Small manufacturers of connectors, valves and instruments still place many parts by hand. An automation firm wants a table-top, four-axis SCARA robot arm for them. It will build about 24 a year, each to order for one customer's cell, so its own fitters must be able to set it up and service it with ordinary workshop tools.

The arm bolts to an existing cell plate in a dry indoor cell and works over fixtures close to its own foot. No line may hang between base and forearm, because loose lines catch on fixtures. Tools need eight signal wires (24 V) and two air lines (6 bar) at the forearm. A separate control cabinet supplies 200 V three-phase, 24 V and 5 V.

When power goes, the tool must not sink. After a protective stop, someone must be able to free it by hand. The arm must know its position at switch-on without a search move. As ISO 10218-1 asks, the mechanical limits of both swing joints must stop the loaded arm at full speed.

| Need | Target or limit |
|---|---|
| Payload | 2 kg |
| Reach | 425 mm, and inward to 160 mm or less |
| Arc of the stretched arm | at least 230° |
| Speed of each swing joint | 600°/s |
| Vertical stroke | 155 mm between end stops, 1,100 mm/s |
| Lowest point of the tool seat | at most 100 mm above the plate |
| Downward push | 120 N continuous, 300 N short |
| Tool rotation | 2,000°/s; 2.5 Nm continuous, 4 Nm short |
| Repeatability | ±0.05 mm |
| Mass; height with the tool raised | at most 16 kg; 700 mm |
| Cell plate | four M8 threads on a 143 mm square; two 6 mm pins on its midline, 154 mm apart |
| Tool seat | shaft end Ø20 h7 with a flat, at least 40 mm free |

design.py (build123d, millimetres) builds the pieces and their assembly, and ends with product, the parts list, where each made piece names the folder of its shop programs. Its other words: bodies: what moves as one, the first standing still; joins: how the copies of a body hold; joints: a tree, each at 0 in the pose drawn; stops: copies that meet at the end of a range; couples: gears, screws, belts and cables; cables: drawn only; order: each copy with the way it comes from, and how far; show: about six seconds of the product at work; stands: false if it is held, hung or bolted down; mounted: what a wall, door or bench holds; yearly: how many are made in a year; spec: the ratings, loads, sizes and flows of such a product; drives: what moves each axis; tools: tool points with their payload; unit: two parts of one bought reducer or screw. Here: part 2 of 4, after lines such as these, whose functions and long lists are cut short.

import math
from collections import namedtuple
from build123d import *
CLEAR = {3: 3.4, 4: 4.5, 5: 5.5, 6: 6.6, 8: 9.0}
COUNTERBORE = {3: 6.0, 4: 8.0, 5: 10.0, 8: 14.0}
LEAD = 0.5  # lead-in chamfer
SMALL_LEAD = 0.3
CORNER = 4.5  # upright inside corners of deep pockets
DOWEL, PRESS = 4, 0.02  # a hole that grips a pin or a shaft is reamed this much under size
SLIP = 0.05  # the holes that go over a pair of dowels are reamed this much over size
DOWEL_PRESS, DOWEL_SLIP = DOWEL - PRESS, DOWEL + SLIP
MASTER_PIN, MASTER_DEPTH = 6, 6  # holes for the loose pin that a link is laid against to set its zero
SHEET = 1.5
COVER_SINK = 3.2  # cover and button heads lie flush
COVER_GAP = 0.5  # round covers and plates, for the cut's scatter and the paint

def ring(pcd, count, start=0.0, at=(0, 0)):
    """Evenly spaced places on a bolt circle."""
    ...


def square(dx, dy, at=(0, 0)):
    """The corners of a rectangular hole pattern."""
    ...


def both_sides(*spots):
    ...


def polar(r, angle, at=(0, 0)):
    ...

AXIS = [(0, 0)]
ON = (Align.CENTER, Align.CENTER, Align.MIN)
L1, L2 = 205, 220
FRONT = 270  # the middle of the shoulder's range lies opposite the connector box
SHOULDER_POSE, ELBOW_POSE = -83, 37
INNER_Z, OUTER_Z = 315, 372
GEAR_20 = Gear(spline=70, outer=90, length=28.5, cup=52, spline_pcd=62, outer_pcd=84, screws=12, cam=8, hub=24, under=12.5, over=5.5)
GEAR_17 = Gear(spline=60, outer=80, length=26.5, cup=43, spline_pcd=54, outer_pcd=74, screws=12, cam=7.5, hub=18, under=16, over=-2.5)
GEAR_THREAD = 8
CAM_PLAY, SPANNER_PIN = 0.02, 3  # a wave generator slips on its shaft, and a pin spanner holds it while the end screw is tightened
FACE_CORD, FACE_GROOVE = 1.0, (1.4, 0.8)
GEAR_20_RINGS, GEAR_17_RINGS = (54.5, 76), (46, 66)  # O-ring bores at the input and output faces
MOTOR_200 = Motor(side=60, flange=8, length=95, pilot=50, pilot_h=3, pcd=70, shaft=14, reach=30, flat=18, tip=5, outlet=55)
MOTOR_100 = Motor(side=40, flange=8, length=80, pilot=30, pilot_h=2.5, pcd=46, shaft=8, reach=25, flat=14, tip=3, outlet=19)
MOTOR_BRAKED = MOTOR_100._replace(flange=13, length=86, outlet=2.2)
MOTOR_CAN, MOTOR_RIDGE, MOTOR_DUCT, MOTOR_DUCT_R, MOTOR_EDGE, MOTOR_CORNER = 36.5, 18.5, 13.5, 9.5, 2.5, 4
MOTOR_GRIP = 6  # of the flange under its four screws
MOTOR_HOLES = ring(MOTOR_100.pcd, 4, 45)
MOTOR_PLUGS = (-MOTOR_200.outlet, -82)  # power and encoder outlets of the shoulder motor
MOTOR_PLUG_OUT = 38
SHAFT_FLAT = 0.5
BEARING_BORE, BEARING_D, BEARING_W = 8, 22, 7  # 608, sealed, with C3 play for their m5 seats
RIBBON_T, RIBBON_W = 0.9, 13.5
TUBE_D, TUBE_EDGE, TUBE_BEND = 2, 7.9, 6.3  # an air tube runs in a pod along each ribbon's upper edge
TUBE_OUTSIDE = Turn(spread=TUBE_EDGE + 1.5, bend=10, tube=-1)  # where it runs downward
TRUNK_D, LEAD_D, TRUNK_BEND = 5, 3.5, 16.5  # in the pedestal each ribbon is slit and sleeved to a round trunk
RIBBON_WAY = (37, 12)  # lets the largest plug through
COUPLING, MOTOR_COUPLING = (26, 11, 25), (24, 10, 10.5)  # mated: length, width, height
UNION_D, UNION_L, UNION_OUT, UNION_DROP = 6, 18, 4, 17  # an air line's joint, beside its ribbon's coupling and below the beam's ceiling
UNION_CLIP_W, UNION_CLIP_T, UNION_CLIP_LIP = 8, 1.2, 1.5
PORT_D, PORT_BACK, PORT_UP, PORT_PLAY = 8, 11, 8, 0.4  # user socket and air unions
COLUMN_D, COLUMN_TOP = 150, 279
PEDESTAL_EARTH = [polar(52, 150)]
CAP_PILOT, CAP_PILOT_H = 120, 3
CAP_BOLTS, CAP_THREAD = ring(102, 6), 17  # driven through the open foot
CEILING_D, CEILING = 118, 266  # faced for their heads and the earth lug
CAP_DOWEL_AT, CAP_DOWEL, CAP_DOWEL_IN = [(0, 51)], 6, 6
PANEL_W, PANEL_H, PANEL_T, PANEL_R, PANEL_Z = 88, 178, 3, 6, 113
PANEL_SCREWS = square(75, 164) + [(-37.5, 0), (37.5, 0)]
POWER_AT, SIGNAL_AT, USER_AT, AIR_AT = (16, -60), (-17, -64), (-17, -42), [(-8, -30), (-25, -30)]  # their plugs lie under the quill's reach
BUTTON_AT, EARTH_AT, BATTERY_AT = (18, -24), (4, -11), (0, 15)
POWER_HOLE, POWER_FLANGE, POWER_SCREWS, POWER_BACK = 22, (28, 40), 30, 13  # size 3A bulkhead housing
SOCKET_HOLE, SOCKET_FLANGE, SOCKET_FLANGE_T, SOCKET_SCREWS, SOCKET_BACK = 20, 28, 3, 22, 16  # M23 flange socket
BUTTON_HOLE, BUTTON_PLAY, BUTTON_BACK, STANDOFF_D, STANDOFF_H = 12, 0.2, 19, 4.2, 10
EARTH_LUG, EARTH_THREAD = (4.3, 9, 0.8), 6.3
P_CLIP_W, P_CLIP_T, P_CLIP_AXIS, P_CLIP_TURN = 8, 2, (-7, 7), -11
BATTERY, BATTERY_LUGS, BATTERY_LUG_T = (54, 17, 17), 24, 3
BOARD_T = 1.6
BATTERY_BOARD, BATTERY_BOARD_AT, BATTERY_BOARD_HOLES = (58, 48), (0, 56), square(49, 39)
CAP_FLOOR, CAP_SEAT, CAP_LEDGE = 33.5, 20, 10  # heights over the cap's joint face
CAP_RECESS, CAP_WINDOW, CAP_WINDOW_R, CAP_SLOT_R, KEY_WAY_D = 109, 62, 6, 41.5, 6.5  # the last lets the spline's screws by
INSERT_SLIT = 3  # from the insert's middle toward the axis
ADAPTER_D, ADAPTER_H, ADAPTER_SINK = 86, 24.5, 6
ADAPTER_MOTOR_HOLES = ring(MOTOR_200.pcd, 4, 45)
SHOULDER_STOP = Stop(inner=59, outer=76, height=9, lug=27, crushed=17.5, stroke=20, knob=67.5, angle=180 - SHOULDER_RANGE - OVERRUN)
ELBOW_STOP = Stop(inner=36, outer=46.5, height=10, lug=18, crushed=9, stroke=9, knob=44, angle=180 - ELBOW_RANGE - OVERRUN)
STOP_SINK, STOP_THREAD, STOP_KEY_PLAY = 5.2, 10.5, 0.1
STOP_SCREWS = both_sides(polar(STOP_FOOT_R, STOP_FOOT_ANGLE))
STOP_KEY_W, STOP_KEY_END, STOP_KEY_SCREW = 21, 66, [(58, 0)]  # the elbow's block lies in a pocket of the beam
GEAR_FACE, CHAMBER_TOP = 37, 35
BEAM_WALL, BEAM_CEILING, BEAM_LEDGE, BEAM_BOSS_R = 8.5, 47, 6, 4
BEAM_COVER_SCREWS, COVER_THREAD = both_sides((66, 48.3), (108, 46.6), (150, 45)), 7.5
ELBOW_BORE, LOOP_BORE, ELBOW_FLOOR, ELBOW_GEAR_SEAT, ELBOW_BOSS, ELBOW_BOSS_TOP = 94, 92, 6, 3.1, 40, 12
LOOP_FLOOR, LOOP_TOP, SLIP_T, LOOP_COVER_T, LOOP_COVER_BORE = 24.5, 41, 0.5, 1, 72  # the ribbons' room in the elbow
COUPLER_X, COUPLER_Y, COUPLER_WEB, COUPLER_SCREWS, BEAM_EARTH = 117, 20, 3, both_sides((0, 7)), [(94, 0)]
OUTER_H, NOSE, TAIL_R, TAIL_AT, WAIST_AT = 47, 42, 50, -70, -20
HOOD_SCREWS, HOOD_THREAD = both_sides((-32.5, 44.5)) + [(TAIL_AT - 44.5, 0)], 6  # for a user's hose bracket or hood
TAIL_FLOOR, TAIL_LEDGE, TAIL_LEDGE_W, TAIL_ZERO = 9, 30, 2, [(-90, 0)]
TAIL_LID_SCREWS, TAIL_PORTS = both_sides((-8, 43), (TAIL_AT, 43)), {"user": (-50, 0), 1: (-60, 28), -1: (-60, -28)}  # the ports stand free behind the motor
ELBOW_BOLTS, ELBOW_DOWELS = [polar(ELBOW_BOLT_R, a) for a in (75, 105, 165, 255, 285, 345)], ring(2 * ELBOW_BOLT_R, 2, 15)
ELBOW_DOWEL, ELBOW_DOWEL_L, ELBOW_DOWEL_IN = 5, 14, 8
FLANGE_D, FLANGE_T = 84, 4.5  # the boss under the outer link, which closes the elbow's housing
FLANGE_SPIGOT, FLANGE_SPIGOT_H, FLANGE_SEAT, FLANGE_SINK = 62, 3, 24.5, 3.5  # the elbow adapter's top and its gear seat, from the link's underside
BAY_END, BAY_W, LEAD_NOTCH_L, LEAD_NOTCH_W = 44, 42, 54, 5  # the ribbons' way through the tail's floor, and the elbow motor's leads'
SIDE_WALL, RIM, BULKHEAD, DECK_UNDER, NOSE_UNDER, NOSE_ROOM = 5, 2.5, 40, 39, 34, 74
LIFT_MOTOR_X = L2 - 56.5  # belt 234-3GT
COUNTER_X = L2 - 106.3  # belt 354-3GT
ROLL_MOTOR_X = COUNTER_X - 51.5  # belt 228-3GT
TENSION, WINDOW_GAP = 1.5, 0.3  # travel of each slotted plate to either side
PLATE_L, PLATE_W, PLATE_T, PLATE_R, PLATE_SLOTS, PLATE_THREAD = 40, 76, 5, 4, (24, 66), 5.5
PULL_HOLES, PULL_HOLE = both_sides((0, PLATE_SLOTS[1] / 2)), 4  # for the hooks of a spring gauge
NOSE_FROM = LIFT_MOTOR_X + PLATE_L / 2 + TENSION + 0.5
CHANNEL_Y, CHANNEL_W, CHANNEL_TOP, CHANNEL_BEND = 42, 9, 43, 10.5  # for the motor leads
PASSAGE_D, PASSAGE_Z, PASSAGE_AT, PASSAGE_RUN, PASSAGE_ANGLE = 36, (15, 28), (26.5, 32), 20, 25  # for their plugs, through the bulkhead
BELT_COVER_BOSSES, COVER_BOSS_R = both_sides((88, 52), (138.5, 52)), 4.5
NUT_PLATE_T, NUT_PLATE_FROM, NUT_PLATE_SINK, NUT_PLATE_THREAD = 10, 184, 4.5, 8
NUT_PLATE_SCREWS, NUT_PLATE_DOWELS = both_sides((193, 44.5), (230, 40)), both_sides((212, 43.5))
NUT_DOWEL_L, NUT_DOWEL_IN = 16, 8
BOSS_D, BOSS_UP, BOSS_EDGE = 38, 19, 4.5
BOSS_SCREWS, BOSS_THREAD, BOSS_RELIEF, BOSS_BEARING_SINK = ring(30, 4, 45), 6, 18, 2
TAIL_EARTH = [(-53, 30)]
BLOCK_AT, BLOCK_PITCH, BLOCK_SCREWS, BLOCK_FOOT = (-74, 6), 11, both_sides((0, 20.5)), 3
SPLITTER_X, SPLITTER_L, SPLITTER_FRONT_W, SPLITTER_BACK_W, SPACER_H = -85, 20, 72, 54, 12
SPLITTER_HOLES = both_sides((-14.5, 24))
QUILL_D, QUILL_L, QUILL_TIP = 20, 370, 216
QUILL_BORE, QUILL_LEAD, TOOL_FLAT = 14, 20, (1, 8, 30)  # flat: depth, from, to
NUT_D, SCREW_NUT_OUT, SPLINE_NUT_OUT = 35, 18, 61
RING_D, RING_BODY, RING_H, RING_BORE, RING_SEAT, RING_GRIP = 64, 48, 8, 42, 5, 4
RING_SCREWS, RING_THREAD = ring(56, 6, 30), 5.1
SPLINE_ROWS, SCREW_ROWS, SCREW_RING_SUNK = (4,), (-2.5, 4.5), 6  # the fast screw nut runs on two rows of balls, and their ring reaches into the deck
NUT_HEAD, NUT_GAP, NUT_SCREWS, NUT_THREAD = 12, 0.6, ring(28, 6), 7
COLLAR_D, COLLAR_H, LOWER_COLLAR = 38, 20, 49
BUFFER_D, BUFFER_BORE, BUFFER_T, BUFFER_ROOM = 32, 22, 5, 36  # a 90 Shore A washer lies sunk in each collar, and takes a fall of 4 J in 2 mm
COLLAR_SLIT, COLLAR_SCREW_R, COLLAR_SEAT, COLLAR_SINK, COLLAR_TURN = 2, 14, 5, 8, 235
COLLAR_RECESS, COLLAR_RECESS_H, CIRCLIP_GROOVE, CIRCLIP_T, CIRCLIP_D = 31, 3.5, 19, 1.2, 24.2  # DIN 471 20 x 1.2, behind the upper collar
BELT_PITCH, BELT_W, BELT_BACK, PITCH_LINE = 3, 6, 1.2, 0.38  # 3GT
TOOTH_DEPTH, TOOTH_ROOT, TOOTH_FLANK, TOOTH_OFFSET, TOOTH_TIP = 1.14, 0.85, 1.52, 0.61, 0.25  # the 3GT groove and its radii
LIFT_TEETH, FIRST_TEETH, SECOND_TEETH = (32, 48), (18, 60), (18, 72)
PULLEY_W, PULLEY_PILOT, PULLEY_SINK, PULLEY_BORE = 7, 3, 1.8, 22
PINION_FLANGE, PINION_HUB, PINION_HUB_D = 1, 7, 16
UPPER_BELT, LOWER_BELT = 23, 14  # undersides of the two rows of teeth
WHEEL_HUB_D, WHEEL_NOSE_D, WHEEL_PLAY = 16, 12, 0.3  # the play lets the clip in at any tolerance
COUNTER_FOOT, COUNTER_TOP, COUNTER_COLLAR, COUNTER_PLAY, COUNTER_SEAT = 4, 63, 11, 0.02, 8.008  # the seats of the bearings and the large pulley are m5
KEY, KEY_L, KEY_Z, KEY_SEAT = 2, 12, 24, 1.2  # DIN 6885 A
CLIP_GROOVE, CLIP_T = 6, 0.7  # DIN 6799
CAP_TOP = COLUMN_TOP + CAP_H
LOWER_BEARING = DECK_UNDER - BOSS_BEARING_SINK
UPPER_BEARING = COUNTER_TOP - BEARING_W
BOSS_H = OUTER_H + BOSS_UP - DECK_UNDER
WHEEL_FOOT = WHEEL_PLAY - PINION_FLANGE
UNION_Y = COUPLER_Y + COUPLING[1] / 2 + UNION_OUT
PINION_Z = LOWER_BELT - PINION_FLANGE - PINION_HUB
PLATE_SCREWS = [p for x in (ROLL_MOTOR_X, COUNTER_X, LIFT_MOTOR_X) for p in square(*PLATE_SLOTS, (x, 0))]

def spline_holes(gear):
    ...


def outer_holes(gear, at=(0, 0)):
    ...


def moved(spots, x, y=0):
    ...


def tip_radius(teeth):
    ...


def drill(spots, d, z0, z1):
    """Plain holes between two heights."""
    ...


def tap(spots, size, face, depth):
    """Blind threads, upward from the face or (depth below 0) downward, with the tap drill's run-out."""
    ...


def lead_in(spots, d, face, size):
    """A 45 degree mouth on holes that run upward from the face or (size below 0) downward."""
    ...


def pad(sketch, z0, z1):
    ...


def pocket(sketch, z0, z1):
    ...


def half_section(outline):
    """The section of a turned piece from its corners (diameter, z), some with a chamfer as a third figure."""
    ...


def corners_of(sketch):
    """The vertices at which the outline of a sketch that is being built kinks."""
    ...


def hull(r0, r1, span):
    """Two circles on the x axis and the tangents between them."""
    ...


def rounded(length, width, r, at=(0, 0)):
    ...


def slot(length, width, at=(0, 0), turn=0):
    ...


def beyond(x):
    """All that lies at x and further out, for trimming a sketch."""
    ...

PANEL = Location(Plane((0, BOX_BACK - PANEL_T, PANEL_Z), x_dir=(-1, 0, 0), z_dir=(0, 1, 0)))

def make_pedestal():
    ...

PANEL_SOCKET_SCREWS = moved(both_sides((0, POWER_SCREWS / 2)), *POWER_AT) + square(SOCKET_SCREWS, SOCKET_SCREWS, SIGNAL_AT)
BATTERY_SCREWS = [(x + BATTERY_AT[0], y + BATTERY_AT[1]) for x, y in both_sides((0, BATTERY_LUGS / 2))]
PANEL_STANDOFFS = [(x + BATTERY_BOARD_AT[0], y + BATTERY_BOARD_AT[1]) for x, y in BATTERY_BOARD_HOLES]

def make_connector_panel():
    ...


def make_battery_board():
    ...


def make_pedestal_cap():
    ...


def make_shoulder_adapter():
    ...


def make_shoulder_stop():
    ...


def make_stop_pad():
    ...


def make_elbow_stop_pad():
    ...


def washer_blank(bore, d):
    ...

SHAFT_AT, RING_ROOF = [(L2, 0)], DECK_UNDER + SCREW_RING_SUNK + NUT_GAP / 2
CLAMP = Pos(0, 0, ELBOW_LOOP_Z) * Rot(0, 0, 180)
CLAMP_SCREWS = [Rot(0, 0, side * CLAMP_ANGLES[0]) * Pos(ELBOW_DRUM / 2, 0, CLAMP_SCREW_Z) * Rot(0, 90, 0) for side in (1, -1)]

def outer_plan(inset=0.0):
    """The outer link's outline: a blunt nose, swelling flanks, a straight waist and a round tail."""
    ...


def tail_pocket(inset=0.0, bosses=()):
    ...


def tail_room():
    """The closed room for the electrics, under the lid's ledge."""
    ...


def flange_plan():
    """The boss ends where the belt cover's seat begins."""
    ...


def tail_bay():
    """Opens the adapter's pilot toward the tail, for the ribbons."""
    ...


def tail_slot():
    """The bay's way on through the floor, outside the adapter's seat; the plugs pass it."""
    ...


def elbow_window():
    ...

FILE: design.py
def belt_room():
    with BuildSketch() as plan:
        add(outer_plan(SIDE_WALL))
        add(beyond(BULKHEAD), mode=Mode.INTERSECT)
        add(beyond(NOSE_FROM), mode=Mode.SUBTRACT)
        with Locations(*BELT_COVER_BOSSES):
            Circle(COVER_BOSS_R, mode=Mode.SUBTRACT)
        fillet(corners_of(plan), CORNER)
    return plan.sketch


def nose_room():
    return slot(2 * NOSE_ROOM, NOSE_ROOM, (L2 - NOSE_ROOM / 2, 0))


def underside(start, inset=0.0, end=None):
    """The part of the underside inside the rim, from start to the nose or to end."""
    with BuildSketch() as plan:
        add(outer_plan(RIM + inset))
        add(beyond(start + inset), mode=Mode.INTERSECT)
        if end:
            add(beyond(end - inset), mode=Mode.SUBTRACT)
        fillet(corners_of(plan), CORNER - inset)
    return plan.sketch


def belt_cover_seat():
    return underside(BULKHEAD - RIM)


def nut_plate_seat():
    return underside(NUT_PLATE_FROM - COVER_GAP)


def lead_channel(x, side):
    """The middle line of the channel that takes one motor's lead to the tail."""
    with BuildLine() as line:
        Line((x, side * MOTOR_100.side / 4), (x, side * (CHANNEL_Y - CHANNEL_BEND)))
        RadiusArc((x, side * (CHANNEL_Y - CHANNEL_BEND)), (x - CHANNEL_BEND, side * CHANNEL_Y), -side * CHANNEL_BEND)
        Line((x - CHANNEL_BEND, side * CHANNEL_Y), (BULKHEAD + CHANNEL_W / 2 + 1, side * CHANNEL_Y))
    return line.wire()


def lead_channels(side):
    with BuildSketch() as plan:
        for x in (LIFT_MOTOR_X, ROLL_MOTOR_X):
            SlotArc(lead_channel(x, side), CHANNEL_W)
    return plan.sketch


def passage_ends(side):
    """The lead's passage runs from the open tail pocket into the bulkhead."""
    end = (PASSAGE_AT[0], side * PASSAGE_AT[1])
    return polar(-PASSAGE_RUN, side * PASSAGE_ANGLE, end), end


def passage(side):
    with BuildSketch() as plan:
        SlotArc(Edge.make_line(*passage_ends(side)), PASSAGE_D)
    return plan.sketch


def motor_window(x):
    side = MOTOR_100.side + 2 * WINDOW_GAP
    return rounded(side + 2 * TENSION, side, MOTOR_CORNER + WINDOW_GAP, (x, 0))


def boss_window():
    return slot(BOSS_D + 2 * (WINDOW_GAP + TENSION), BOSS_D + 2 * WINDOW_GAP, (COUNTER_X, 0))


TAIL_FLOOR_THREADS = moved(BLOCK_SCREWS, *BLOCK_AT) + moved(SPLITTER_HOLES, SPLITTER_X)


def make_outer_link():
    with BuildPart() as part:
        pad(outer_plan(), 0, OUTER_H)
        pad(flange_plan(), -FLANGE_T, 0)
        # tail pocket and elbow
        pocket(tail_pocket(), TAIL_LEDGE, OUTER_H)
        pocket(tail_room(), TAIL_FLOOR, TAIL_LEDGE)
        tap(HOOD_SCREWS, 3, OUTER_H, -HOOD_THREAD)
        tap(TAIL_LID_SCREWS, 3, TAIL_LEDGE, -COVER_THREAD)
        drill(AXIS, FLANGE_SPIGOT, -FLANGE_T, FLANGE_SPIGOT_H)
        lead_in(AXIS, FLANGE_SPIGOT, -FLANGE_T, LEAD)
        pocket(tail_bay(), -FLANGE_T, FLANGE_SPIGOT_H)
        for opening in (tail_slot(), elbow_window(), slot(LEAD_NOTCH_L, LEAD_NOTCH_W, turn=90)):
            pocket(opening, FLANGE_SPIGOT_H, TAIL_FLOOR)
        drill(ELBOW_BOLTS, CLEAR[4], FLANGE_SPIGOT_H, TAIL_FLOOR)
        drill(ELBOW_DOWELS, ELBOW_DOWEL + SLIP, FLANGE_SPIGOT_H, TAIL_FLOOR)
        drill(TAIL_ZERO, MASTER_PIN, 0, MASTER_DEPTH)
        tap(TAIL_FLOOR_THREADS, 3, TAIL_FLOOR, -BOSS_THREAD)
        tap(TAIL_EARTH, 4, TAIL_FLOOR, -EARTH_THREAD)
        # belt room, open below
        pocket(belt_cover_seat(), 0, COVER_SINK)
        pocket(nut_plate_seat(), 0, NUT_PLATE_T)
        pocket(belt_room(), 0, DECK_UNDER)
        pocket(nose_room(), 0, NOSE_UNDER)
        tap(BELT_COVER_BOSSES, 3, COVER_SINK, COVER_THREAD)
        tap(NUT_PLATE_SCREWS, 4, NUT_PLATE_T, NUT_PLATE_THREAD)
        drill(NUT_PLATE_DOWELS, DOWEL_PRESS, NUT_PLATE_T, NUT_PLATE_T + NUT_DOWEL_IN)
        # deck
        for window in (motor_window(LIFT_MOTOR_X), motor_window(ROLL_MOTOR_X), boss_window()):
            pocket(window, DECK_UNDER, OUTER_H)
        tap(PLATE_SCREWS, 3, DECK_UNDER, PLATE_THREAD)
        for side in (1, -1):
            pocket(lead_channels(side), DECK_UNDER, CHANNEL_TOP)
            pocket(passage(side), *PASSAGE_Z)
        drill(SHAFT_AT, RING_D, NOSE_UNDER, DECK_UNDER)
        lead_in(SHAFT_AT, RING_D, NOSE_UNDER, LEAD)
        drill(SHAFT_AT, RING_BODY + NUT_GAP, DECK_UNDER, RING_ROOF)
        drill(SHAFT_AT, NUT_D + NUT_GAP, DECK_UNDER, OUTER_H)
        tap(moved(RING_SCREWS, L2), 4, DECK_UNDER, RING_THREAD)
    return part.part


def motor_can(grow=0.0):
    """A round can with a squared lead duct on one side."""
    with BuildSketch() as can:
        r = MOTOR_CAN / 2 + grow
        Polygon((0, -r), (MOTOR_DUCT + grow, -r), (MOTOR_RIDGE + grow, 0), (MOTOR_DUCT + grow, r), (0, r), align=None)
        fillet(can.vertices().group_by(Axis.X)[1], MOTOR_DUCT_R + grow)
        Circle(r)
    return can.sketch


def tail_lid_blank():
    with BuildSketch() as blank:
        add(tail_pocket(COVER_GAP))
        add(motor_can(COVER_GAP), rotation=180, mode=Mode.SUBTRACT)
        for spots, d in ((TAIL_LID_SCREWS, CLEAR[3]), (TAIL_PORTS.values(), PORT_D + PORT_PLAY)):
            with Locations(*spots):
                Circle(d / 2, mode=Mode.SUBTRACT)
    return blank.sketch


def make_tail_lid():
    with BuildPart() as part:
        pad(tail_lid_blank(), 0, SHEET)
    return part.part


def nut_plate_plan():
    return underside(NUT_PLATE_FROM - COVER_GAP, COVER_GAP)


def make_nut_plate():
    with BuildPart() as part:
        pad(nut_plate_plan(), 0, NUT_PLATE_T)
        drill(SHAFT_AT, RING_D, NUT_PLATE_T - RING_SEAT, NUT_PLATE_T)
        lead_in(SHAFT_AT, RING_D, NUT_PLATE_T, -LEAD)
        drill(SHAFT_AT, NUT_D + NUT_GAP, 0, NUT_PLATE_T)
        drill(moved(RING_SCREWS, L2), 4, 0, NUT_PLATE_T)
        drill(NUT_PLATE_SCREWS, CLEAR[4], 0, NUT_PLATE_T)
        drill(NUT_PLATE_SCREWS, COUNTERBORE[4], 0, NUT_PLATE_SINK)
        drill(NUT_PLATE_DOWELS, DOWEL_SLIP, 0, NUT_PLATE_T)
    return part.part


def belt_cover_blank():
    with BuildSketch() as blank:
        add(underside(BULKHEAD - RIM, COVER_GAP, NUT_PLATE_FROM))
        with Locations(*BELT_COVER_BOSSES):
            Circle(CLEAR[3] / 2, mode=Mode.SUBTRACT)
    return blank.sketch


def make_belt_cover():
    with BuildPart() as part:
        pad(belt_cover_blank(), 0, SHEET)
    return part.part


def plate_slots():
    return [slot(CLEAR[3] + 2 * TENSION, CLEAR[3], at) for at in square(*PLATE_SLOTS)]


def make_motor_plate():
    with BuildPart() as part:
        pad(rounded(PLATE_L, PLATE_W, PLATE_R), 0, PLATE_T)
        for outline in plate_slots():
            pocket(outline, 0, PLATE_T)
        drill(PULL_HOLES, PULL_HOLE, 0, PLATE_T)
        drill(AXIS, MOTOR_100.pilot, 0, PLATE_T)
        lead_in(AXIS, MOTOR_100.pilot, PLATE_T, -LEAD)
        drill(MOTOR_HOLES, 3, 0, PLATE_T)
    return part.part


def make_countershaft_plate():
    with BuildPart() as part:
        pad(rounded(PLATE_L, PLATE_W, PLATE_R), 0, PLATE_T)
        for outline in plate_slots():
            pocket(outline, 0, PLATE_T)
        drill(PULL_HOLES, PULL_HOLE, 0, PLATE_T)
        drill(AXIS, BOSS_RELIEF, 0, PLATE_T)
        drill(AXIS, BEARING_D, PLATE_T - BOSS_BEARING_SINK, PLATE_T)
        lead_in(AXIS, BEARING_D, PLATE_T, -SMALL_LEAD)
        drill(BOSS_SCREWS, CLEAR[3], 0, PLATE_T)
    return part.part


def boss_section():
    seat = COUNTER_TOP - DECK_UNDER
    return half_section([(BEARING_D, 0, LEAD), (BOSS_D, 0, SMALL_LEAD), (BOSS_D, BOSS_H, BOSS_EDGE), (0, BOSS_H), (0, seat + 1), (BOSS_RELIEF, seat + 1), (BOSS_RELIEF, seat), (BEARING_D, seat)])


def make_bearing_boss():
    with BuildPart() as part:
        revolve(boss_section(), Axis.Z)
        tap(BOSS_SCREWS, 3, 0, BOSS_THREAD)
    return part.part


def spacer_section():
    d, length = BEARING_D - 0.1, UPPER_BEARING - LOWER_BEARING - BEARING_W
    return half_section([(BOSS_RELIEF, 0), (d, 0, SMALL_LEAD), (d, length, SMALL_LEAD), (BOSS_RELIEF, length)])


def make_bearing_spacer():
    with BuildPart() as part:
        revolve(spacer_section(), Axis.Z)
    return part.part


def countershaft_section():
    slip, collar, groove = BEARING_BORE - COUNTER_PLAY, LOWER_BEARING + BEARING_W, PINION_Z - CLIP_T - 0.05
    return half_section([(0, COUNTER_FOOT), (slip, COUNTER_FOOT, SMALL_LEAD), (slip, groove), (CLIP_GROOVE, groove), (CLIP_GROOVE, PINION_Z), (slip, PINION_Z),
                         (slip, UPPER_BELT + WHEEL_FOOT), (COUNTER_SEAT, UPPER_BELT + WHEEL_FOOT), (COUNTER_SEAT, collar), (COUNTER_COLLAR, collar), (COUNTER_COLLAR, UPPER_BEARING),
                         (COUNTER_SEAT, UPPER_BEARING), (COUNTER_SEAT, COUNTER_TOP, LEAD), (0, COUNTER_TOP)])


def make_countershaft():
    with BuildPart() as part:
        revolve(countershaft_section(), Axis.Z)
        with BuildSketch(Plane.YZ.offset(BEARING_BORE / 2 - KEY_SEAT)):
            with Locations((0, KEY_Z + KEY_L / 2)):
                SlotOverall(KEY_L, KEY, rotation=90)
        extrude(amount=KEY, mode=Mode.SUBTRACT)
        with Locations((BEARING_BORE / 2 - SHAFT_FLAT, 0, PINION_Z + PINION_HUB / 2)):
            Box(2, BEARING_BORE, PINION_HUB - 2, align=(Align.MIN, Align.CENTER, Align.CENTER), mode=Mode.SUBTRACT)
    return part.part


def tooth_groove():
    """A 3GT groove, open toward +x, about the point where its middle meets the tip circle."""
    root, lean = (TOOTH_ROOT - TOOTH_DEPTH, 0), math.degrees(math.acos(TOOTH_OFFSET / (TOOTH_FLANK - TOOTH_ROOT)))
    with BuildSketch() as groove:
        with BuildLine():
            CenterArc(root, TOOTH_ROOT, 90 + lean, 180 - 2 * lean)
            flank = CenterArc(polar(TOOTH_ROOT - TOOTH_FLANK, 90 + lean, root), TOOTH_FLANK, 75, 15 + lean)
            mirror(flank, about=Plane.XZ)
            Line(flank @ 0, ((flank @ 0).X, -(flank @ 0).Y))
        make_face()
    return groove.sketch


def toothed(teeth):
    with BuildSketch() as plan:
        Circle(tip_radius(teeth))
        with PolarLocations(tip_radius(teeth), teeth):
            add(tooth_groove(), mode=Mode.SUBTRACT)
        fillet(plan.vertices().filter_by(lambda v: math.hypot(v.X, v.Y) > tip_radius(teeth) - 0.01), TOOTH_TIP)
    return plan.sketch


def tooth_gaps(teeth):
    with BuildSketch() as gaps:
        Circle(tip_radius(teeth) + 1)
        add(toothed(teeth), mode=Mode.SUBTRACT)
    return gaps.sketch


def nut_pulley_section(teeth):
    d, web = 2 * tip_radius(teeth), PULLEY_W - PULLEY_SINK
    return half_section([(NUT_D, 0, SMALL_LEAD), (d, 0, SMALL_LEAD), (d, PULLEY_W, SMALL_LEAD), (NUT_D, PULLEY_W), (NUT_D, web), (PULLEY_BORE, web), (PULLEY_BORE, PULLEY_PILOT), (NUT_D, PULLEY_PILOT)])


def nut_pulley(teeth):
    with BuildPart() as part:
        revolve(nut_pulley_section(teeth), Axis.Z)
        pocket(tooth_gaps(teeth), 0, PULLEY_W)
        drill(NUT_SCREWS, CLEAR[3], 0, PULLEY_W)
    return part.part


def make_lift_pulley():
    return nut_pulley(LIFT_TEETH[1])


def make_roll_pulley():
    return nut_pulley(SECOND_TEETH[1])


WHEEL_TOP, WHEEL_HOLES, WHEEL_HOLE = LOWER_BEARING - UPPER_BELT, ring(33, 4, 45), 14  # the holes let the boss's screws through
WHEEL_BORE = BEARING_BORE - PRESS


def wheel_section():
    d = 2 * tip_radius(FIRST_TEETH[1])
    return half_section([(WHEEL_BORE, WHEEL_FOOT, SMALL_LEAD), (WHEEL_HUB_D, WHEEL_FOOT), (WHEEL_HUB_D, 0), (d, 0, SMALL_LEAD), (d, PULLEY_W, SMALL_LEAD), (WHEEL_HUB_D, PULLEY_W),
                         (WHEEL_HUB_D, WHEEL_TOP - 1), (WHEEL_NOSE_D, WHEEL_TOP - 1), (WHEEL_NOSE_D, WHEEL_TOP), (WHEEL_BORE, WHEEL_TOP, SMALL_LEAD)])


KEYWAY_TO = BEARING_BORE / 2 - KEY_SEAT + KEY + 0.2


def make_countershaft_pulley():
    with BuildPart() as part:
        revolve(wheel_section(), Axis.Z)
        pocket(tooth_gaps(FIRST_TEETH[1]), 0, PULLEY_W)
        drill(WHEEL_HOLES, WHEEL_HOLE, 0, PULLEY_W)
        with Locations((0, 0, WHEEL_FOOT)):
            Box(KEYWAY_TO, KEY, WHEEL_TOP - WHEEL_FOOT, align=(Align.MIN, Align.CENTER, Align.MIN), mode=Mode.SUBTRACT)
    return part.part


def collar_section():
    """From the end that faces the nut."""
    floor = COLLAR_H - COLLAR_RECESS_H
    return half_section([(QUILL_D, BUFFER_T, LEAD), (BUFFER_ROOM, BUFFER_T), (BUFFER_ROOM, 0), (COLLAR_D, 0, SMALL_LEAD), (COLLAR_D, COLLAR_H, SMALL_LEAD),
                         (COLLAR_RECESS, COLLAR_H, SMALL_LEAD), (COLLAR_RECESS, floor), (QUILL_D, floor)])


COLLAR_SCREW_Z = (BUFFER_T + COLLAR_H - COLLAR_RECESS_H) / 2
COLLAR_SCREW = Pos(COLLAR_SCREW_R, 0, COLLAR_SCREW_Z) * Rot(-90, 0, 0)


def make_stop_collar():
    with BuildPart() as part:
        revolve(collar_section(), Axis.Z)
        Box(COLLAR_D, COLLAR_SLIT, COLLAR_H, align=(Align.MIN, Align.CENTER, Align.MIN), mode=Mode.SUBTRACT)
        with Locations(COLLAR_SCREW):
            drill(AXIS, 4, -COLLAR_D / 2, 0)
            drill(AXIS, CLEAR[4], 0, COLLAR_SEAT)
        extrude(COLLAR_SCREW * Pos(0, 0, COLLAR_SEAT) * slot(2 * COLLAR_SINK, COLLAR_SINK, (COLLAR_SINK / 2, 0)), amount=COLLAR_D / 2, mode=Mode.SUBTRACT)
    return part.part


def buffer_blank():
    return washer_blank(BUFFER_BORE, BUFFER_D)


def make_collar_buffer():
    with BuildPart() as part:
        pad(buffer_blank(), 0, BUFFER_T)
    return part.part


def splitter_outline():
    front, back, knee = SPLITTER_FRONT_W / 2, SPLITTER_BACK_W / 2, -SPLITTER_L / 2
    return [(0, -front), (0, front), (knee, front), (-SPLITTER_L, back), (-SPLITTER_L, -back), (knee, -front)]


def make_splitter_board():
    with BuildPart() as part:
        with BuildSketch():
            Polygon(*splitter_outline(), align=None)
        extrude(amount=BOARD_T)
        drill(SPLITTER_HOLES, 3.2, 0, BOARD_T)
    return part.part


# ================================================================ bought parts, drawn to their outside sizes
RUNNING = 0.1  # between the fixed and the turning part of a bought unit, on the diameter


def face_groove(bore, face, way):
    """An O-ring groove in a gear's mounting face."""
    width, depth = FACE_GROOVE
    inner = bore + FACE_CORD - width
    add(revolve(half_section([(inner, face), (inner + 2 * width, face), (inner + 2 * width, face + way * depth), (inner, face + way * depth)]), Axis.Z, mode=Mode.PRIVATE), mode=Mode.SUBTRACT)


def circular_spline(gear, seal):
    """Circular spline with the cross-roller bearing's inner ring."""
    top, race = gear.length - 3, gear.length * 0.6
    with BuildPart() as part:
        revolve(half_section([(gear.cup + RUNNING, 0), (gear.spline - 0.02, 0, LEAD), (gear.spline - 0.02, race - 3), (gear.spline - 6, race), (gear.spline - 0.02, race + 3), (gear.spline - 0.02, top),
                              (gear.cup + 3, top), (gear.cup + 3, gear.cam + 1), (gear.cup + RUNNING, gear.cam + 1)]), Axis.Z)
        drill(spline_holes(gear), 3, 0, GEAR_THREAD)
        face_groove(seal, 0, 1)
    return part.part


def flexspline(gear, seal):
    """Hat-shaped flexspline with the cross-roller bearing's outer ring."""
    brim, race, bore = gear.length - 3, gear.length * 0.6, gear.spline + RUNNING
    with BuildPart() as part:
        revolve(half_section([(gear.cup - 1.2, 0.5), (gear.cup, 0.5), (gear.cup, brim + 0.5), (bore, brim + 0.5), (bore, race + 3), (bore - 6, race), (bore, race - 3), (bore, gear.cam + 0.5),
                              (gear.outer - 0.02, gear.cam + 0.5, LEAD), (gear.outer - 0.02, gear.length, LEAD), (seal - 2, gear.length), (seal - 2, brim + 1.1), (gear.cup - 1.2, brim + 1.1)]), Axis.Z)
        drill(outer_holes(gear), 3, gear.length - GEAR_THREAD, gear.length)
        face_groove(seal, gear.length, -1)
    return part.part


def wave_generator(gear, motor):
    """Cam, flexible bearing and a self-aligning Oldham hub for the motor's D-cut shaft."""
    d = gear.cup - 1.2 - RUNNING
    with BuildPart() as part:
        revolve(half_section([(CLEAR[motor.tip], -gear.under), (gear.hub, -gear.under), (gear.hub, 2), (d * 0.75, 2), (d * 0.75, 0.5), (d, 0.5), (d, gear.cam),
                              (d * 0.75, gear.cam), (d * 0.75, gear.cam - 1.5), (gear.hub, gear.cam - 1.5), (gear.hub, gear.cam), (CLEAR[motor.tip], gear.cam)]), Axis.Z)
        pocket(d_cut(motor), -gear.under, gear.over)
        lead_in(AXIS, motor.shaft - 2 * SHAFT_FLAT, -gear.under, 2 * LEAD)
        drill(ring(gear.hub + 2 * SPANNER_PIN, 2), SPANNER_PIN, 0, gear.cam)
    return part.part


def d_cut(motor):
    with BuildSketch() as plan:
        Circle((motor.shaft + CAM_PLAY) / 2)
        add(beyond(motor.shaft / 2 - SHAFT_FLAT), mode=Mode.SUBTRACT)
    return plan.sketch


def make_shoulder_circular_spline():
    return circular_spline(GEAR_20, GEAR_20_RINGS[0])


def make_shoulder_flexspline():
    return flexspline(GEAR_20, GEAR_20_RINGS[1])


def make_shoulder_wave_generator():
    return wave_generator(GEAR_20, MOTOR_200)


def make_elbow_circular_spline():
    return circular_spline(GEAR_17, GEAR_17_RINGS[0])


def make_elbow_flexspline():
    return flexspline(GEAR_17, GEAR_17_RINGS[1])


def make_elbow_wave_generator():
    return wave_generator(GEAR_17, MOTOR_100)


def motor_bays(motor):
    """Diameter, top and bottom of the rotor, the brake and the encoder; the shaft points up from the flange at z = 0."""
    end = -motor.length
    rear = end + (36 if motor is MOTOR_BRAKED else 22)
    return {"rotor": (motor.side * 0.45, -12, rear), "brake": (motor.side * 0.75, end + 33, end + 21), "encoder": (motor.side * 0.75, end + 15, end + 4)}


def motor_inside(motor):
    with Locations((0, 0, 0)):
        Cylinder(motor.pilot / 2 - 0.01, motor.pilot_h, align=ON)
    drill(AXIS, motor.shaft + RUNNING / 2, 4 - motor.length, motor.pilot_h)
    for name, (d, top, bottom) in motor_bays(motor).items():
        if name == "rotor":
            drill(AXIS, d + 1, bottom - RUNNING, top + RUNNING)
        elif name == "encoder" or motor is MOTOR_BRAKED:
            drill(AXIS, d, bottom, top)


def motor_module(motor, name):
    d, top, bottom = motor_bays(motor)[name]
    with BuildPart() as part:
        with Locations((0, 0, bottom)):
            Cylinder(d / 2, top - bottom, align=ON)
        drill(AXIS, motor.shaft + 1, bottom, top)
    return part.part


def motor_rotor(motor):
    d, top, bottom = motor_bays(motor)["rotor"]
    with BuildPart() as part:
        revolve(half_section([(0, 6 - motor.length), (motor.shaft, 6 - motor.length), (motor.shaft, bottom), (d, bottom), (d, top), (motor.shaft, top), (motor.shaft, motor.reach, SMALL_LEAD), (0, motor.reach)]), Axis.Z)
        pocket(beyond(motor.shaft / 2 - SHAFT_FLAT), motor.reach - motor.flat, motor.reach)
        drill(AXIS, motor.tip, motor.reach - 2.5 * motor.tip, motor.reach)
    return part.part


def small_motor(motor):
    """A 40 mm servo motor whose power and encoder leads run forward in the can's duct, and leave at the flange's end on either side."""
    with BuildPart() as part:
        pad(motor_can(), -motor.length, -motor.flange)
        fillet(part.edges().group_by(Axis.Z)[0], MOTOR_EDGE)
        pad(rounded(motor.side, motor.side, MOTOR_CORNER), -motor.flange, 0)
        drill(MOTOR_HOLES, CLEAR[3], -MOTOR_GRIP, 0)
        drill(MOTOR_HOLES, COUNTERBORE[3], -motor.flange, -MOTOR_GRIP)
        with Locations(*[(0, side * motor.side / 2, -motor.outlet) for side in (1, -1)]):
            Cylinder(LEAD_D / 2, 6, rotation=(90, 0, 0), mode=Mode.SUBTRACT)
        motor_inside(motor)
    return part.part


def make_shoulder_motor():
    motor = MOTOR_200
    with BuildPart() as part:
        with BuildSketch(Plane.XY.offset(-motor.length)):
            Rectangle(motor.side, motor.side)
            with Locations(*square(motor.side, motor.side)):
                RectangleRounded(20, 20, 4.5, mode=Mode.SUBTRACT)
        extrude(amount=motor.length - motor.flange)
        pad(rounded(motor.side, motor.side, 6), -motor.flange, 0)
        with Locations(*[(0, motor.side / 2, z) for z in MOTOR_PLUGS]):
            Box(14, 2 * (MOTOR_PLUG_OUT - motor.side / 2), 14)
        drill(ADAPTER_MOTOR_HOLES, CLEAR[4], -motor.flange, 0)
        motor_inside(motor)
    return part.part


def make_shoulder_rotor():
    return motor_rotor(MOTOR_200)


def make_shoulder_encoder():
    return motor_module(MOTOR_200, "encoder")

def make_elbow_motor():
    return small_motor(MOTOR_100)


def make_elbow_rotor():
    return motor_rotor(MOTOR_100)


def make_elbow_encoder():
    return motor_module(MOTOR_100, "encoder")


def make_quill_motor():
    return small_motor(MOTOR_BRAKED)


def make_quill_rotor():
    return motor_rotor(MOTOR_BRAKED)


def make_quill_brake():
    return motor_module(MOTOR_BRAKED, "brake")


def make_quill_encoder():
    return motor_module(MOTOR_BRAKED, "encoder")


def make_quill():
    """Hollow screw-spline shaft."""
    (depth, start, end), groove = TOOL_FLAT, QUILL_L - COLLAR_RECESS_H
    with BuildPart() as part:
        revolve(half_section([(QUILL_BORE, 0), (QUILL_D, 0, LEAD), (QUILL_D, groove), (CIRCLIP_GROOVE, groove), (CIRCLIP_GROOVE, groove + CIRCLIP_T + 0.1), (QUILL_D, groove + CIRCLIP_T + 0.1),
                              (QUILL_D, QUILL_L, LEAD), (QUILL_BORE, QUILL_L)]), Axis.Z)
        pocket(beyond(QUILL_D / 2 - depth), start, end)
    return part.part


def raceways(d, rows):
    """The corners of the raceways in a ring's running face, going up."""
    return [corner for z in rows for corner in ((d, z - 2), (d - 4, z), (d, z + 2))]


def rotary_nut(out, rows, sunk=0):
    """A nut with the inner race of its bearing; z = 0 is the ring's seat and the pulley end points up."""
    bore = QUILL_D + RUNNING / 2
    with BuildPart() as part:
        revolve(half_section([(bore, -out), (NUT_D - 0.02, -out, SMALL_LEAD), (NUT_D - 0.02, 0.5 - sunk), (RING_BORE, 0.5 - sunk), *raceways(RING_BORE, rows), (RING_BORE, RING_H - 0.5),
                              (NUT_D - 0.02, RING_H - 0.5), (NUT_D - 0.02, NUT_HEAD, SMALL_LEAD), (bore, NUT_HEAD)]), Axis.Z)
        drill(NUT_SCREWS, 3, NUT_HEAD - NUT_THREAD, NUT_HEAD)
    return part.part


def make_screw_nut():
    return rotary_nut(OUTER_H - DECK_UNDER + SCREW_NUT_OUT, SCREW_ROWS, SCREW_RING_SUNK)


def make_spline_nut():
    return rotary_nut(NUT_PLATE_T - RING_SEAT + SPLINE_NUT_OUT, SPLINE_ROWS)


def flanged_ring(rows, sunk=0):
    bore = RING_BORE + RUNNING / 2
    with BuildPart() as part:
        revolve(half_section([(bore, -sunk), (RING_BODY, -sunk), (RING_BODY, RING_H), (bore, RING_H), *raceways(bore, rows)[::-1]]), Axis.Z)
        revolve(half_section([(RING_BODY, 0), (RING_D - 0.02, 0, LEAD), (RING_D - 0.02, RING_GRIP), (RING_BODY, RING_GRIP)]), Axis.Z)
        drill(RING_SCREWS, CLEAR[4], 0, RING_GRIP)
    return part.part


def make_nut_ring():
    return flanged_ring(SPLINE_ROWS)


def make_screw_nut_bearing():
    return flanged_ring(SCREW_ROWS, SCREW_RING_SUNK)


SET_SCREW = Pos(0, 0, -PINION_FLANGE - PINION_HUB / 2) * Rot(0, 90, 0)


def flanged_pulley(teeth):
    r = tip_radius(teeth)
    with BuildPart() as part:
        pad(toothed(teeth), 0, PULLEY_W)
        with Locations((0, 0, -PINION_FLANGE), (0, 0, PULLEY_W)):
            Cylinder(r + 2, PINION_FLANGE, align=ON)
        with Locations((0, 0, -PINION_FLANGE - PINION_HUB)):
            Cylinder(PINION_HUB_D / 2, PINION_HUB, align=ON)
        drill(AXIS, MOTOR_100.shaft, -PINION_FLANGE - PINION_HUB, PULLEY_W + PINION_FLANGE)
        with Locations(SET_SCREW):
            drill(AXIS, 4, 0, PINION_HUB_D)
    return part.part


def make_pinion():
    return flanged_pulley(FIRST_TEETH[0])


def make_lift_motor_pulley():
    return flanged_pulley(LIFT_TEETH[0])


def belt(teeth, span):
    """The back of a toothed belt, from the small pulley at the origin to the large one on the x axis."""
    small, large = (tip_radius(n) for n in teeth)
    with BuildPart() as part:
        pad(hull(small + BELT_BACK, large + BELT_BACK, span), (PULLEY_W - BELT_W) / 2, (PULLEY_W + BELT_W) / 2)
        pocket(hull(small, large, span), 0, PULLEY_W)
    return part.part


def make_lift_belt():
    return belt(LIFT_TEETH, L2 - LIFT_MOTOR_X)


def make_first_roll_belt():
    return belt(FIRST_TEETH, COUNTER_X - ROLL_MOTOR_X)


def make_second_roll_belt():
    return belt(SECOND_TEETH, L2 - COUNTER_X)


def annulus(bore, d, height):
    with BuildPart() as part:
        Cylinder(d / 2, height, align=ON)
        drill(AXIS, bore, 0, height)
    return part.part


def lip_seal(shaft, d, width):
    with BuildPart() as part:
        revolve(half_section([(shaft + 1, 0), (d, 0), (d, width, LEAD), (d - 2, width), (d - 2, 1.5), (shaft + 3, 1.5), (shaft + 3, width - 1), (shaft, width - 1), (shaft, width - 2)]), Axis.Z)
    return part.part


def o_ring(bore, cord):
    with BuildPart() as part:
        Torus((bore + cord) / 2, cord / 2)
    return part.part


def bearing_ring(bore, d):
    with BuildPart() as part:
        revolve(half_section([(bore, 0), (d, 0), (d, BEARING_W), (bore, BEARING_W)]), Axis.Z)
        chamfer(part.edges().filter_by(GeomType.CIRCLE).filter_by(lambda e: round(2 * e.radius) in (BEARING_BORE, BEARING_D)), SMALL_LEAD)
    return part.part


def hex_socket(across, top, depth):
    with BuildSketch() as plan:
        RegularPolygon(across / 2, 6, major_radius=False)
    pocket(plan.sketch, top - depth, top)


def cap_screw(size, length):
    head, key = {3: (5.5, 2.5), 4: (7, 3), 5: (8.5, 4), 6: (10, 5)}[size]
    with BuildPart() as part:
        revolve(half_section([(0, -length), (size, -length, size * 0.1), (size, 0), (head, 0), (head, size, size * 0.1), (0, size)]), Axis.Z)
        hex_socket(key, size, size * 0.55)
    return part.part


def button_screw(size, length):
    with BuildPart() as part:
        revolve(half_section([(0, -length), (size, -length, size * 0.1), (size, 0), (size * 1.9, 0), (size * 1.9, size * 0.1), (size * 1.5, size * 0.35), (size * 0.85, size * 0.55), (0, size * 0.55)]), Axis.Z)
        hex_socket({3: 2, 4: 2.5}[size], size * 0.55, size * 0.35)
    return part.part


def sunk_screw(length):
    with BuildPart() as part:
        revolve(half_section([(0, -length), (3, -length, SMALL_LEAD), (3, -1.86), (6.72, 0), (0, 0)]), Axis.Z)
        hex_socket(2, 0, 1.3)
    return part.part


def make_cup_screw():
    with BuildPart() as part:
        revolve(half_section([(0, -16), (0.6, -16), (2.9, -13.7), (2.9, 0), (5.5, 0), (5.5, 1.4), (3.6, 2.4), (0, 2.4)]), Axis.Z)
        hex_socket(2, 2.4, 1.3)
    return part.part


def make_set_screw():
    with BuildPart() as part:
        revolve(half_section([(0, -4), (4, -4, LEAD), (4, 0), (0, 0)]), Axis.Z)
        hex_socket(2, 0, 1.5)
    return part.part


def dowel(d, length):
    with BuildPart() as part:
        Cylinder(d / 2, length, align=ON)
        chamfer(part.edges().filter_by(GeomType.CIRCLE), d / 10)
    return part.part


def make_key():
    with BuildPart() as part:
        pad(slot(KEY_L, KEY), 0, KEY)
    return part.part


def make_shaft_clip():
    with BuildPart() as part:
        add(annulus(CLIP_GROOVE, 2 * CLIP_GROOVE, CLIP_T))
        Box(CLIP_GROOVE, CLIP_GROOVE * 0.88, CLIP_T, align=(Align.MIN, Align.CENTER, Align.MIN), mode=Mode.SUBTRACT)
    return part.part


def make_quill_circlip():
    with BuildPart() as part:
        add(annulus(CIRCLIP_GROOVE, CIRCLIP_D, CIRCLIP_T))
        Box(CIRCLIP_D, 3, CIRCLIP_T, align=(Align.MIN, Align.CENTER, Align.MIN), mode=Mode.SUBTRACT)
    return part.part


def hexagon(across, height, bore):
    with BuildPart() as part:
        with BuildSketch():
            RegularPolygon(across / 2, 6, major_radius=False)
            Circle(bore / 2, mode=Mode.SUBTRACT)
        extrude(amount=height)
    return part.part


def make_board_spacer():
    with BuildPart() as part:
        add(hexagon(5.5, SPACER_H, 3))
        with Locations((0, 0, -5)):
            Cylinder(1.5, SPACER_H - 3, align=ON)
    return part.part


def make_p_clip():
    y, z = P_CLIP_AXIS
    with BuildPart() as part:
        with BuildSketch(Plane.YZ):
            with Locations((y, 0)):
                Rectangle(P_CLIP_W / 2 - y, P_CLIP_T, align=Align.MIN)
                Rectangle(P_CLIP_T, z, align=(Align.CENTER, Align.MIN))
            with Locations((y, z)):
                Circle(TRUNK_D / 2 + 1.5)
                Circle(TRUNK_D / 2, mode=Mode.SUBTRACT)
        extrude(amount=P_CLIP_W / 2, both=True)
        drill(AXIS, CLEAR[3], 0, P_CLIP_T)
    return part.part


def make_cable_insert():
    """Its two halves, which pinch the ribbons between them, are drawn as one"""
    height = CAP_SEAT - CAP_LEDGE
    with BuildPart() as part:
        pad(rounded(*RIBBON_WAY, CORNER), 0, height)
        for side in (1, -1):
            pocket(slot(RIBBON_W, RIBBON_T, (side * TUBE_OUTSIDE.spread, INSERT_SLIT)), 0, height)
            drill([(side * (TUBE_OUTSIDE.spread - TUBE_EDGE), INSERT_SLIT)], TUBE_D, 0, height)
    return part.part


UNIONS = [Pos(0, side * UNION_Y, UNION_DROP) * Rot(0, 90, 0) for side in (1, -1)]


def make_ribbon_coupler():
    """Two mated couplings stand on edge on their holder, each with a clip for a tube union on its flank"""
    clip = UNION_D / 2 + UNION_CLIP_T
    with BuildPart() as part:
        pad(rounded(COUPLING[0], 2 * COUPLER_Y + COUPLING[1], 1), 0, COUPLER_WEB)
        for side in (1, -1):
            pad(rounded(*COUPLING[:2], 1, (0, side * COUPLER_Y)), COUPLER_WEB, COUPLER_WEB + COUPLING[2])
            with Locations((0, side * UNION_Y, UNION_DROP - clip)):
                Box(UNION_CLIP_W, 2 * clip, clip + UNION_CLIP_LIP, align=ON)
        with Locations(*UNIONS):
            drill(AXIS, UNION_D, -UNION_L / 2, UNION_L / 2)
        drill(COUPLER_SCREWS, CLEAR[3], 0, COUPLER_WEB)
    return part.part


def make_tube_union():
    """A straight push-in union with a release collar at each end."""
    end, body, neck = UNION_L / 2, UNION_L / 2 - 2, UNION_D - 2
    half = [(UNION_D, body), (neck, body), (neck, end - 1), (UNION_D, end - 1), (UNION_D, end), (TUBE_D, end)]
    with BuildPart() as part:
        revolve(half_section(half + [(d, -z) for d, z in reversed(half)]), Axis.Z)
    return part.part


def make_power_block():
    """Three mated couplings lie side by side on their holder"""
    with BuildPart() as part:
        pad(slot(2 * BLOCK_SCREWS[0][1] + 8, 8, turn=90), 0, BLOCK_FOOT)
        for k in (-1, 0, 1):
            pad(rounded(*MOTOR_COUPLING[:2], 1, (0, k * BLOCK_PITCH)), 0, MOTOR_COUPLING[2])
        drill(BLOCK_SCREWS, CLEAR[3], 0, BLOCK_FOOT)
    return part.part


def make_power_socket():
    insert = POWER_HOLE - 2 * COVER_GAP
    with BuildPart() as part:
        pad(rounded(*POWER_FLANGE, 6), 0, SOCKET_FLANGE_T)
        pad(rounded(POWER_FLANGE[0] - 1, POWER_SCREWS - 6.5, 3), SOCKET_FLANGE_T, 24)
        pad(rounded(insert, insert, 2), -POWER_BACK, 0)
        pocket(rounded(insert, insert, 2), 14, 24)
        drill(both_sides((0, POWER_SCREWS / 2)), 3.2, 0, SOCKET_FLANGE_T)
    return part.part


def bulkhead_port(mouth, bore=0):
    """A threaded body for a panel nut, with a hexagon collar and the mouth for a plug or a tube."""
    with BuildPart() as part:
        add(hexagon(10, 2.5, mouth))
        revolve(half_section([(bore, -PORT_BACK), (PORT_D, -PORT_BACK, LEAD), (PORT_D, PORT_UP, LEAD), (mouth, PORT_UP), (mouth, 0), (bore, 0)]), Axis.Z)
    return part.part


def make_user_socket():
    return bulkhead_port(5.5)


def make_air_union():
    return bulkhead_port(4, TUBE_D)


def make_signal_socket():
    with BuildPart() as part:
        pad(rounded(SOCKET_FLANGE, SOCKET_FLANGE, 3), 0, SOCKET_FLANGE_T)
        revolve(half_section([(0, -SOCKET_BACK), (SOCKET_HOLE, -SOCKET_BACK, LEAD), (SOCKET_HOLE, 9), (23, 9), (23, 20, LEAD), (19, 20), (19, 10), (0, 10)]), Axis.Z)
        with Locations((0, 9, 10)):
            Box(2, 2, 10, align=ON)
        drill(square(SOCKET_SCREWS, SOCKET_SCREWS), 3.2, 0, SOCKET_FLANGE_T)
    return part.part


def make_brake_button():
    with BuildPart() as part:
        revolve(half_section([(0, -14), (BUTTON_HOLE, -14, LEAD), (BUTTON_HOLE, 0), (14, 0), (14, 1.5, LEAD), (9, 1.5), (9, 3.5, LEAD), (0, 3.5)]), Axis.Z)
        with Locations(*[(x, 0, -BUTTON_BACK) for x in (-3, 0, 3)]):
            Box(0.6, 2.8, BUTTON_BACK - 14, align=ON)
    return part.part


def make_encoder_battery():
    with BuildPart() as part:
        pad(rounded(*BATTERY[:2], 2), 0, BATTERY[2])
        pad(slot(BATTERY_LUGS + 7, 8, turn=90), 0, BATTERY_LUG_T)
        drill(both_sides((0, BATTERY_LUGS / 2)), CLEAR[3], 0, BATTERY_LUG_T)
    return part.part


# ================================================================ where things stand
FLIP = Rot(180, 0, 0)
CAP = Pos(0, 0, COLUMN_TOP)
ADAPTER = CAP * Pos(0, 0, CAP_SEAT)
SHOULDER_GEAR = ADAPTER * Pos(0, 0, ADAPTER_H)
INNER = Pos(0, 0, INNER_Z) * Rot(0, 0, FRONT + SHOULDER_POSE)
OUTER = INNER * Pos(L1, 0, OUTER_Z - INNER_Z) * Rot(0, 0, ELBOW_POSE)
SHOULDER_OUTPUT = INNER * Pos(0, 0, GEAR_FACE - GEAR_20.length)
ELBOW_GEAR = OUTER * Pos(0, 0, -FLANGE_SEAT) * Rot(0, 180, 0)
ELBOW_OUTPUT = INNER * Pos(L1, 0, ELBOW_FLOOR + GEAR_17.length) * FLIP
ELBOW_MOTOR = OUTER * Pos(0, 0, FLANGE_SPIGOT_H) * Rot(0, 180, 0)
LIFT_MOTOR = OUTER * Pos(LIFT_MOTOR_X, 0, DECK_UNDER) * Rot(0, 180, 0)
ROLL_MOTOR = OUTER * Pos(ROLL_MOTOR_X, 0, DECK_UNDER) * FLIP
COUNTER = OUTER * Pos(COUNTER_X, 0, 0)
LIFT_DRIVER = OUTER * Pos(LIFT_MOTOR_X, 0, UPPER_BELT) * Rot(0, 0, 180)
ROLL_DRIVER = OUTER * Pos(ROLL_MOTOR_X, 0, UPPER_BELT)
COUNTER_PINION = COUNTER * Pos(0, 0, LOWER_BELT)
SCREW_NUT = OUTER * Pos(L2, 0, DECK_UNDER) * FLIP
SPLINE_NUT = OUTER * Pos(L2, 0, NUT_PLATE_T - RING_SEAT)
QUILL = OUTER * Pos(L2, 0, QUILL_TIP - OUTER_Z) * Rot(0, 0, COLLAR_TURN)
COLLARS = [QUILL * Pos(0, 0, LOWER_COLLAR + COLLAR_H) * FLIP, QUILL * Pos(0, 0, QUILL_L - COLLAR_H)]
INSIDE_PANEL = PANEL * Rot(0, 180, 0)
BATTERY_BOARD_PLACE = INSIDE_PANEL * Pos(*BATTERY_BOARD_AT, STANDOFF_H - PANEL_T)
TRUNK_CLIP = BATTERY_BOARD_PLACE * Pos(*BATTERY_BOARD_HOLES[0], BOARD_T + SPACER_H) * Rot(0, 0, P_CLIP_TURN)
EARTH_POINTS = [Pos(*PEDESTAL_EARTH[0], CEILING) * FLIP, INNER * Pos(*BEAM_EARTH[0], BEAM_CEILING) * FLIP, OUTER * Pos(*TAIL_EARTH[0], TAIL_FLOOR)]
SPLITTER = OUTER * Pos(SPLITTER_X, 0, TAIL_FLOOR + SPACER_H)
COUPLER = INNER * Pos(COUPLER_X, 0, BEAM_CEILING) * FLIP
BLOCK = OUTER * Pos(*BLOCK_AT, TAIL_FLOOR)
TAIL_LID = OUTER * Pos(0, 0, TAIL_LEDGE)
SHOULDER_BLOCK = Pos(0, 0, CAP_TOP) * Rot(0, 0, FRONT + 180)
ELBOW_BLOCK = INNER * Pos(L1, 0, LOOP_TOP + LOOP_COVER_T) * Rot(0, 0, 180)
CLAMP_SEATS = [OUTER * CLAMP * screw for screw in CLAMP_SCREWS]
PORTS = [(PANEL * Pos(*at), PANEL_T) for at in (USER_AT, *AIR_AT)] + [(TAIL_LID * Pos(*at), SHEET) for at in TAIL_PORTS.values()]
USER_PORTS, AIR_PORTS = PORTS[::3], PORTS[1:3] + PORTS[4:]


def pad_places(block, stop):
    return [block, block * Pos(0, 0, stop.height) * FLIP]


def down(frame, spots, z):
    """Places of screws that point down in a frame."""
    return [frame * Pos(x, y, z) for x, y in spots]


def up(frame, spots, z):
    return [frame * Pos(x, y, z) * FLIP for x, y in spots]


if __name__ == "__main__":
    m3x10, m3x12, m3x16, m3x25, m3x30 = (cap_screw(3, n) for n in (10, 12, 16, 25, 30))
    m4x8, m4x12, m4x16, m5x12, m5x20, m6x25 = (cap_screw(*size) for size in ((4, 8), (4, 12), (4, 16), (5, 12), (5, 20), (6, 25)))
    button3x6, button3x8, button4x6, button4x10 = (button_screw(*size) for size in ((3, 6), (3, 8), (4, 6), (4, 10)))
    sunk3x6, sunk3x8, set_screw, washer, lug = sunk_screw(6), sunk_screw(8), make_set_screw(), annulus(3.2, 7, 0.5), annulus(*EARTH_LUG)
    elbow_dowel, dowel16, standoff, spacer = dowel(ELBOW_DOWEL, ELBOW_DOWEL_L), dowel(DOWEL, NUT_DOWEL_L), annulus(3, STANDOFF_D, STANDOFF_H), make_board_spacer()
    quill_motor, quill_rotor, quill_brake, quill_encoder = make_quill_motor(), make_quill_rotor(), make_quill_brake(), make_quill_encoder()
    inner_ring, outer_ring = bearing_ring(BEARING_BORE, 12.5), bearing_ring(13.1, BEARING_D)
    motor_plate, pinion, collar, buffer = make_motor_plate(), make_pinion(), make_stop_collar(), make_collar_buffer()
    stop_pad, elbow_stop_pad, cup_screw = make_stop_pad(), make_elbow_stop_pad(), make_cup_screw()
    user_socket, air_union, tube_union, port_nut = make_user_socket(), make_air_union(), make_tube_union(), hexagon(10, 2.5, PORT_D)
    in_groove = FACE_GROOVE[1] / 2
    assembly = Compound(children=[
        Location() * make_pedestal(),  # Pedestal-1
        CAP * Pos(*CAP_DOWEL_AT[0], -CAP_PILOT_H - CAP_DOWEL_IN) * dowel(CAP_DOWEL, 2 * CAP_DOWEL_IN),  # Cap dowel-1
        PANEL * make_connector_panel(),  # Connector panel-1
        *[p * button4x10 for p in down(PANEL, PANEL_SCREWS, PANEL_T)],  # Panel screw
        PANEL * Pos(*POWER_AT, PANEL_T) * make_power_socket(),  # Power socket-1
        PANEL * Pos(*SIGNAL_AT, PANEL_T) * make_signal_socket(),  # Signal socket-1
        *[p * Pos(0, 0, wall) * user_socket for p, wall in USER_PORTS],  # User socket
        *[p * Pos(0, 0, wall) * air_union for p, wall in AIR_PORTS],  # Air union
        *[p * FLIP * port_nut for p, _ in PORTS],  # Port nut
        *[p * button3x6 for p in down(PANEL, PANEL_SOCKET_SCREWS, PANEL_T + SOCKET_FLANGE_T)],  # Socket screw
        PANEL * Pos(*BUTTON_AT, PANEL_T) * make_brake_button(),  # Brake release button-1
        INSIDE_PANEL * Pos(-BUTTON_AT[0], BUTTON_AT[1]) * hexagon(14, 2.5, BUTTON_HOLE),  # Button nut-1
        PANEL * Pos(*EARTH_AT, PANEL_T) * FLIP * dowel(4, 12),  # Earth stud-1
        *[p * lug for p in up(PANEL, [EARTH_AT], 0) + up(PANEL, [EARTH_AT], -EARTH_LUG[2]) + EARTH_POINTS],  # Earth lug
        PANEL * Pos(*EARTH_AT, -2 * EARTH_LUG[2]) * FLIP * hexagon(7, 3.2, 4),  # Earth nut-1
        *[p * Pos(0, 0, EARTH_LUG[2]) * button4x6 for p in EARTH_POINTS],  # Earth screw
        *[p * standoff for p in up(PANEL, PANEL_STANDOFFS, PANEL_T)],  # Board standoff
        BATTERY_BOARD_PLACE * make_battery_board(),  # Battery board-1
        *[p * button3x6 for p in down(BATTERY_BOARD_PLACE, BATTERY_BOARD_HOLES[1:], BOARD_T)],  # Battery board screw
        TRUNK_CLIP * make_p_clip(),  # Trunk clip-1
        TRUNK_CLIP * Pos(0, 0, P_CLIP_T) * button3x6,  # Trunk clip screw-1
        INSIDE_PANEL * Pos(*BATTERY_AT) * make_encoder_battery(),  # Encoder battery-1
        *[p * button3x6 for p in down(INSIDE_PANEL, BATTERY_SCREWS, BATTERY_LUG_T)],  # Battery screw
        CAP * make_pedestal_cap(),  # Pedestal cap-1
        *[p * m6x25 for p in up(Location(), CAP_BOLTS, CEILING)],  # Cap screw
        CAP * Pos(*polar(CAP_SLOT_R, FRONT), CAP_LEDGE) * make_cable_insert(),  # Cable insert-1
        SHOULDER_BLOCK * make_shoulder_stop(),  # Shoulder stop-1
        *[p * m5x12 for p in down(SHOULDER_BLOCK, STOP_SCREWS, -STOP_SINK) + down(ELBOW_BLOCK, STOP_KEY_SCREW, ELBOW_STOP.height - STOP_SINK)],  # Stop screw
        *[p * stop_pad for p in pad_places(SHOULDER_BLOCK, SHOULDER_STOP)],  # Stop pad
        ADAPTER * make_shoulder_adapter(),  # Shoulder adapter-1
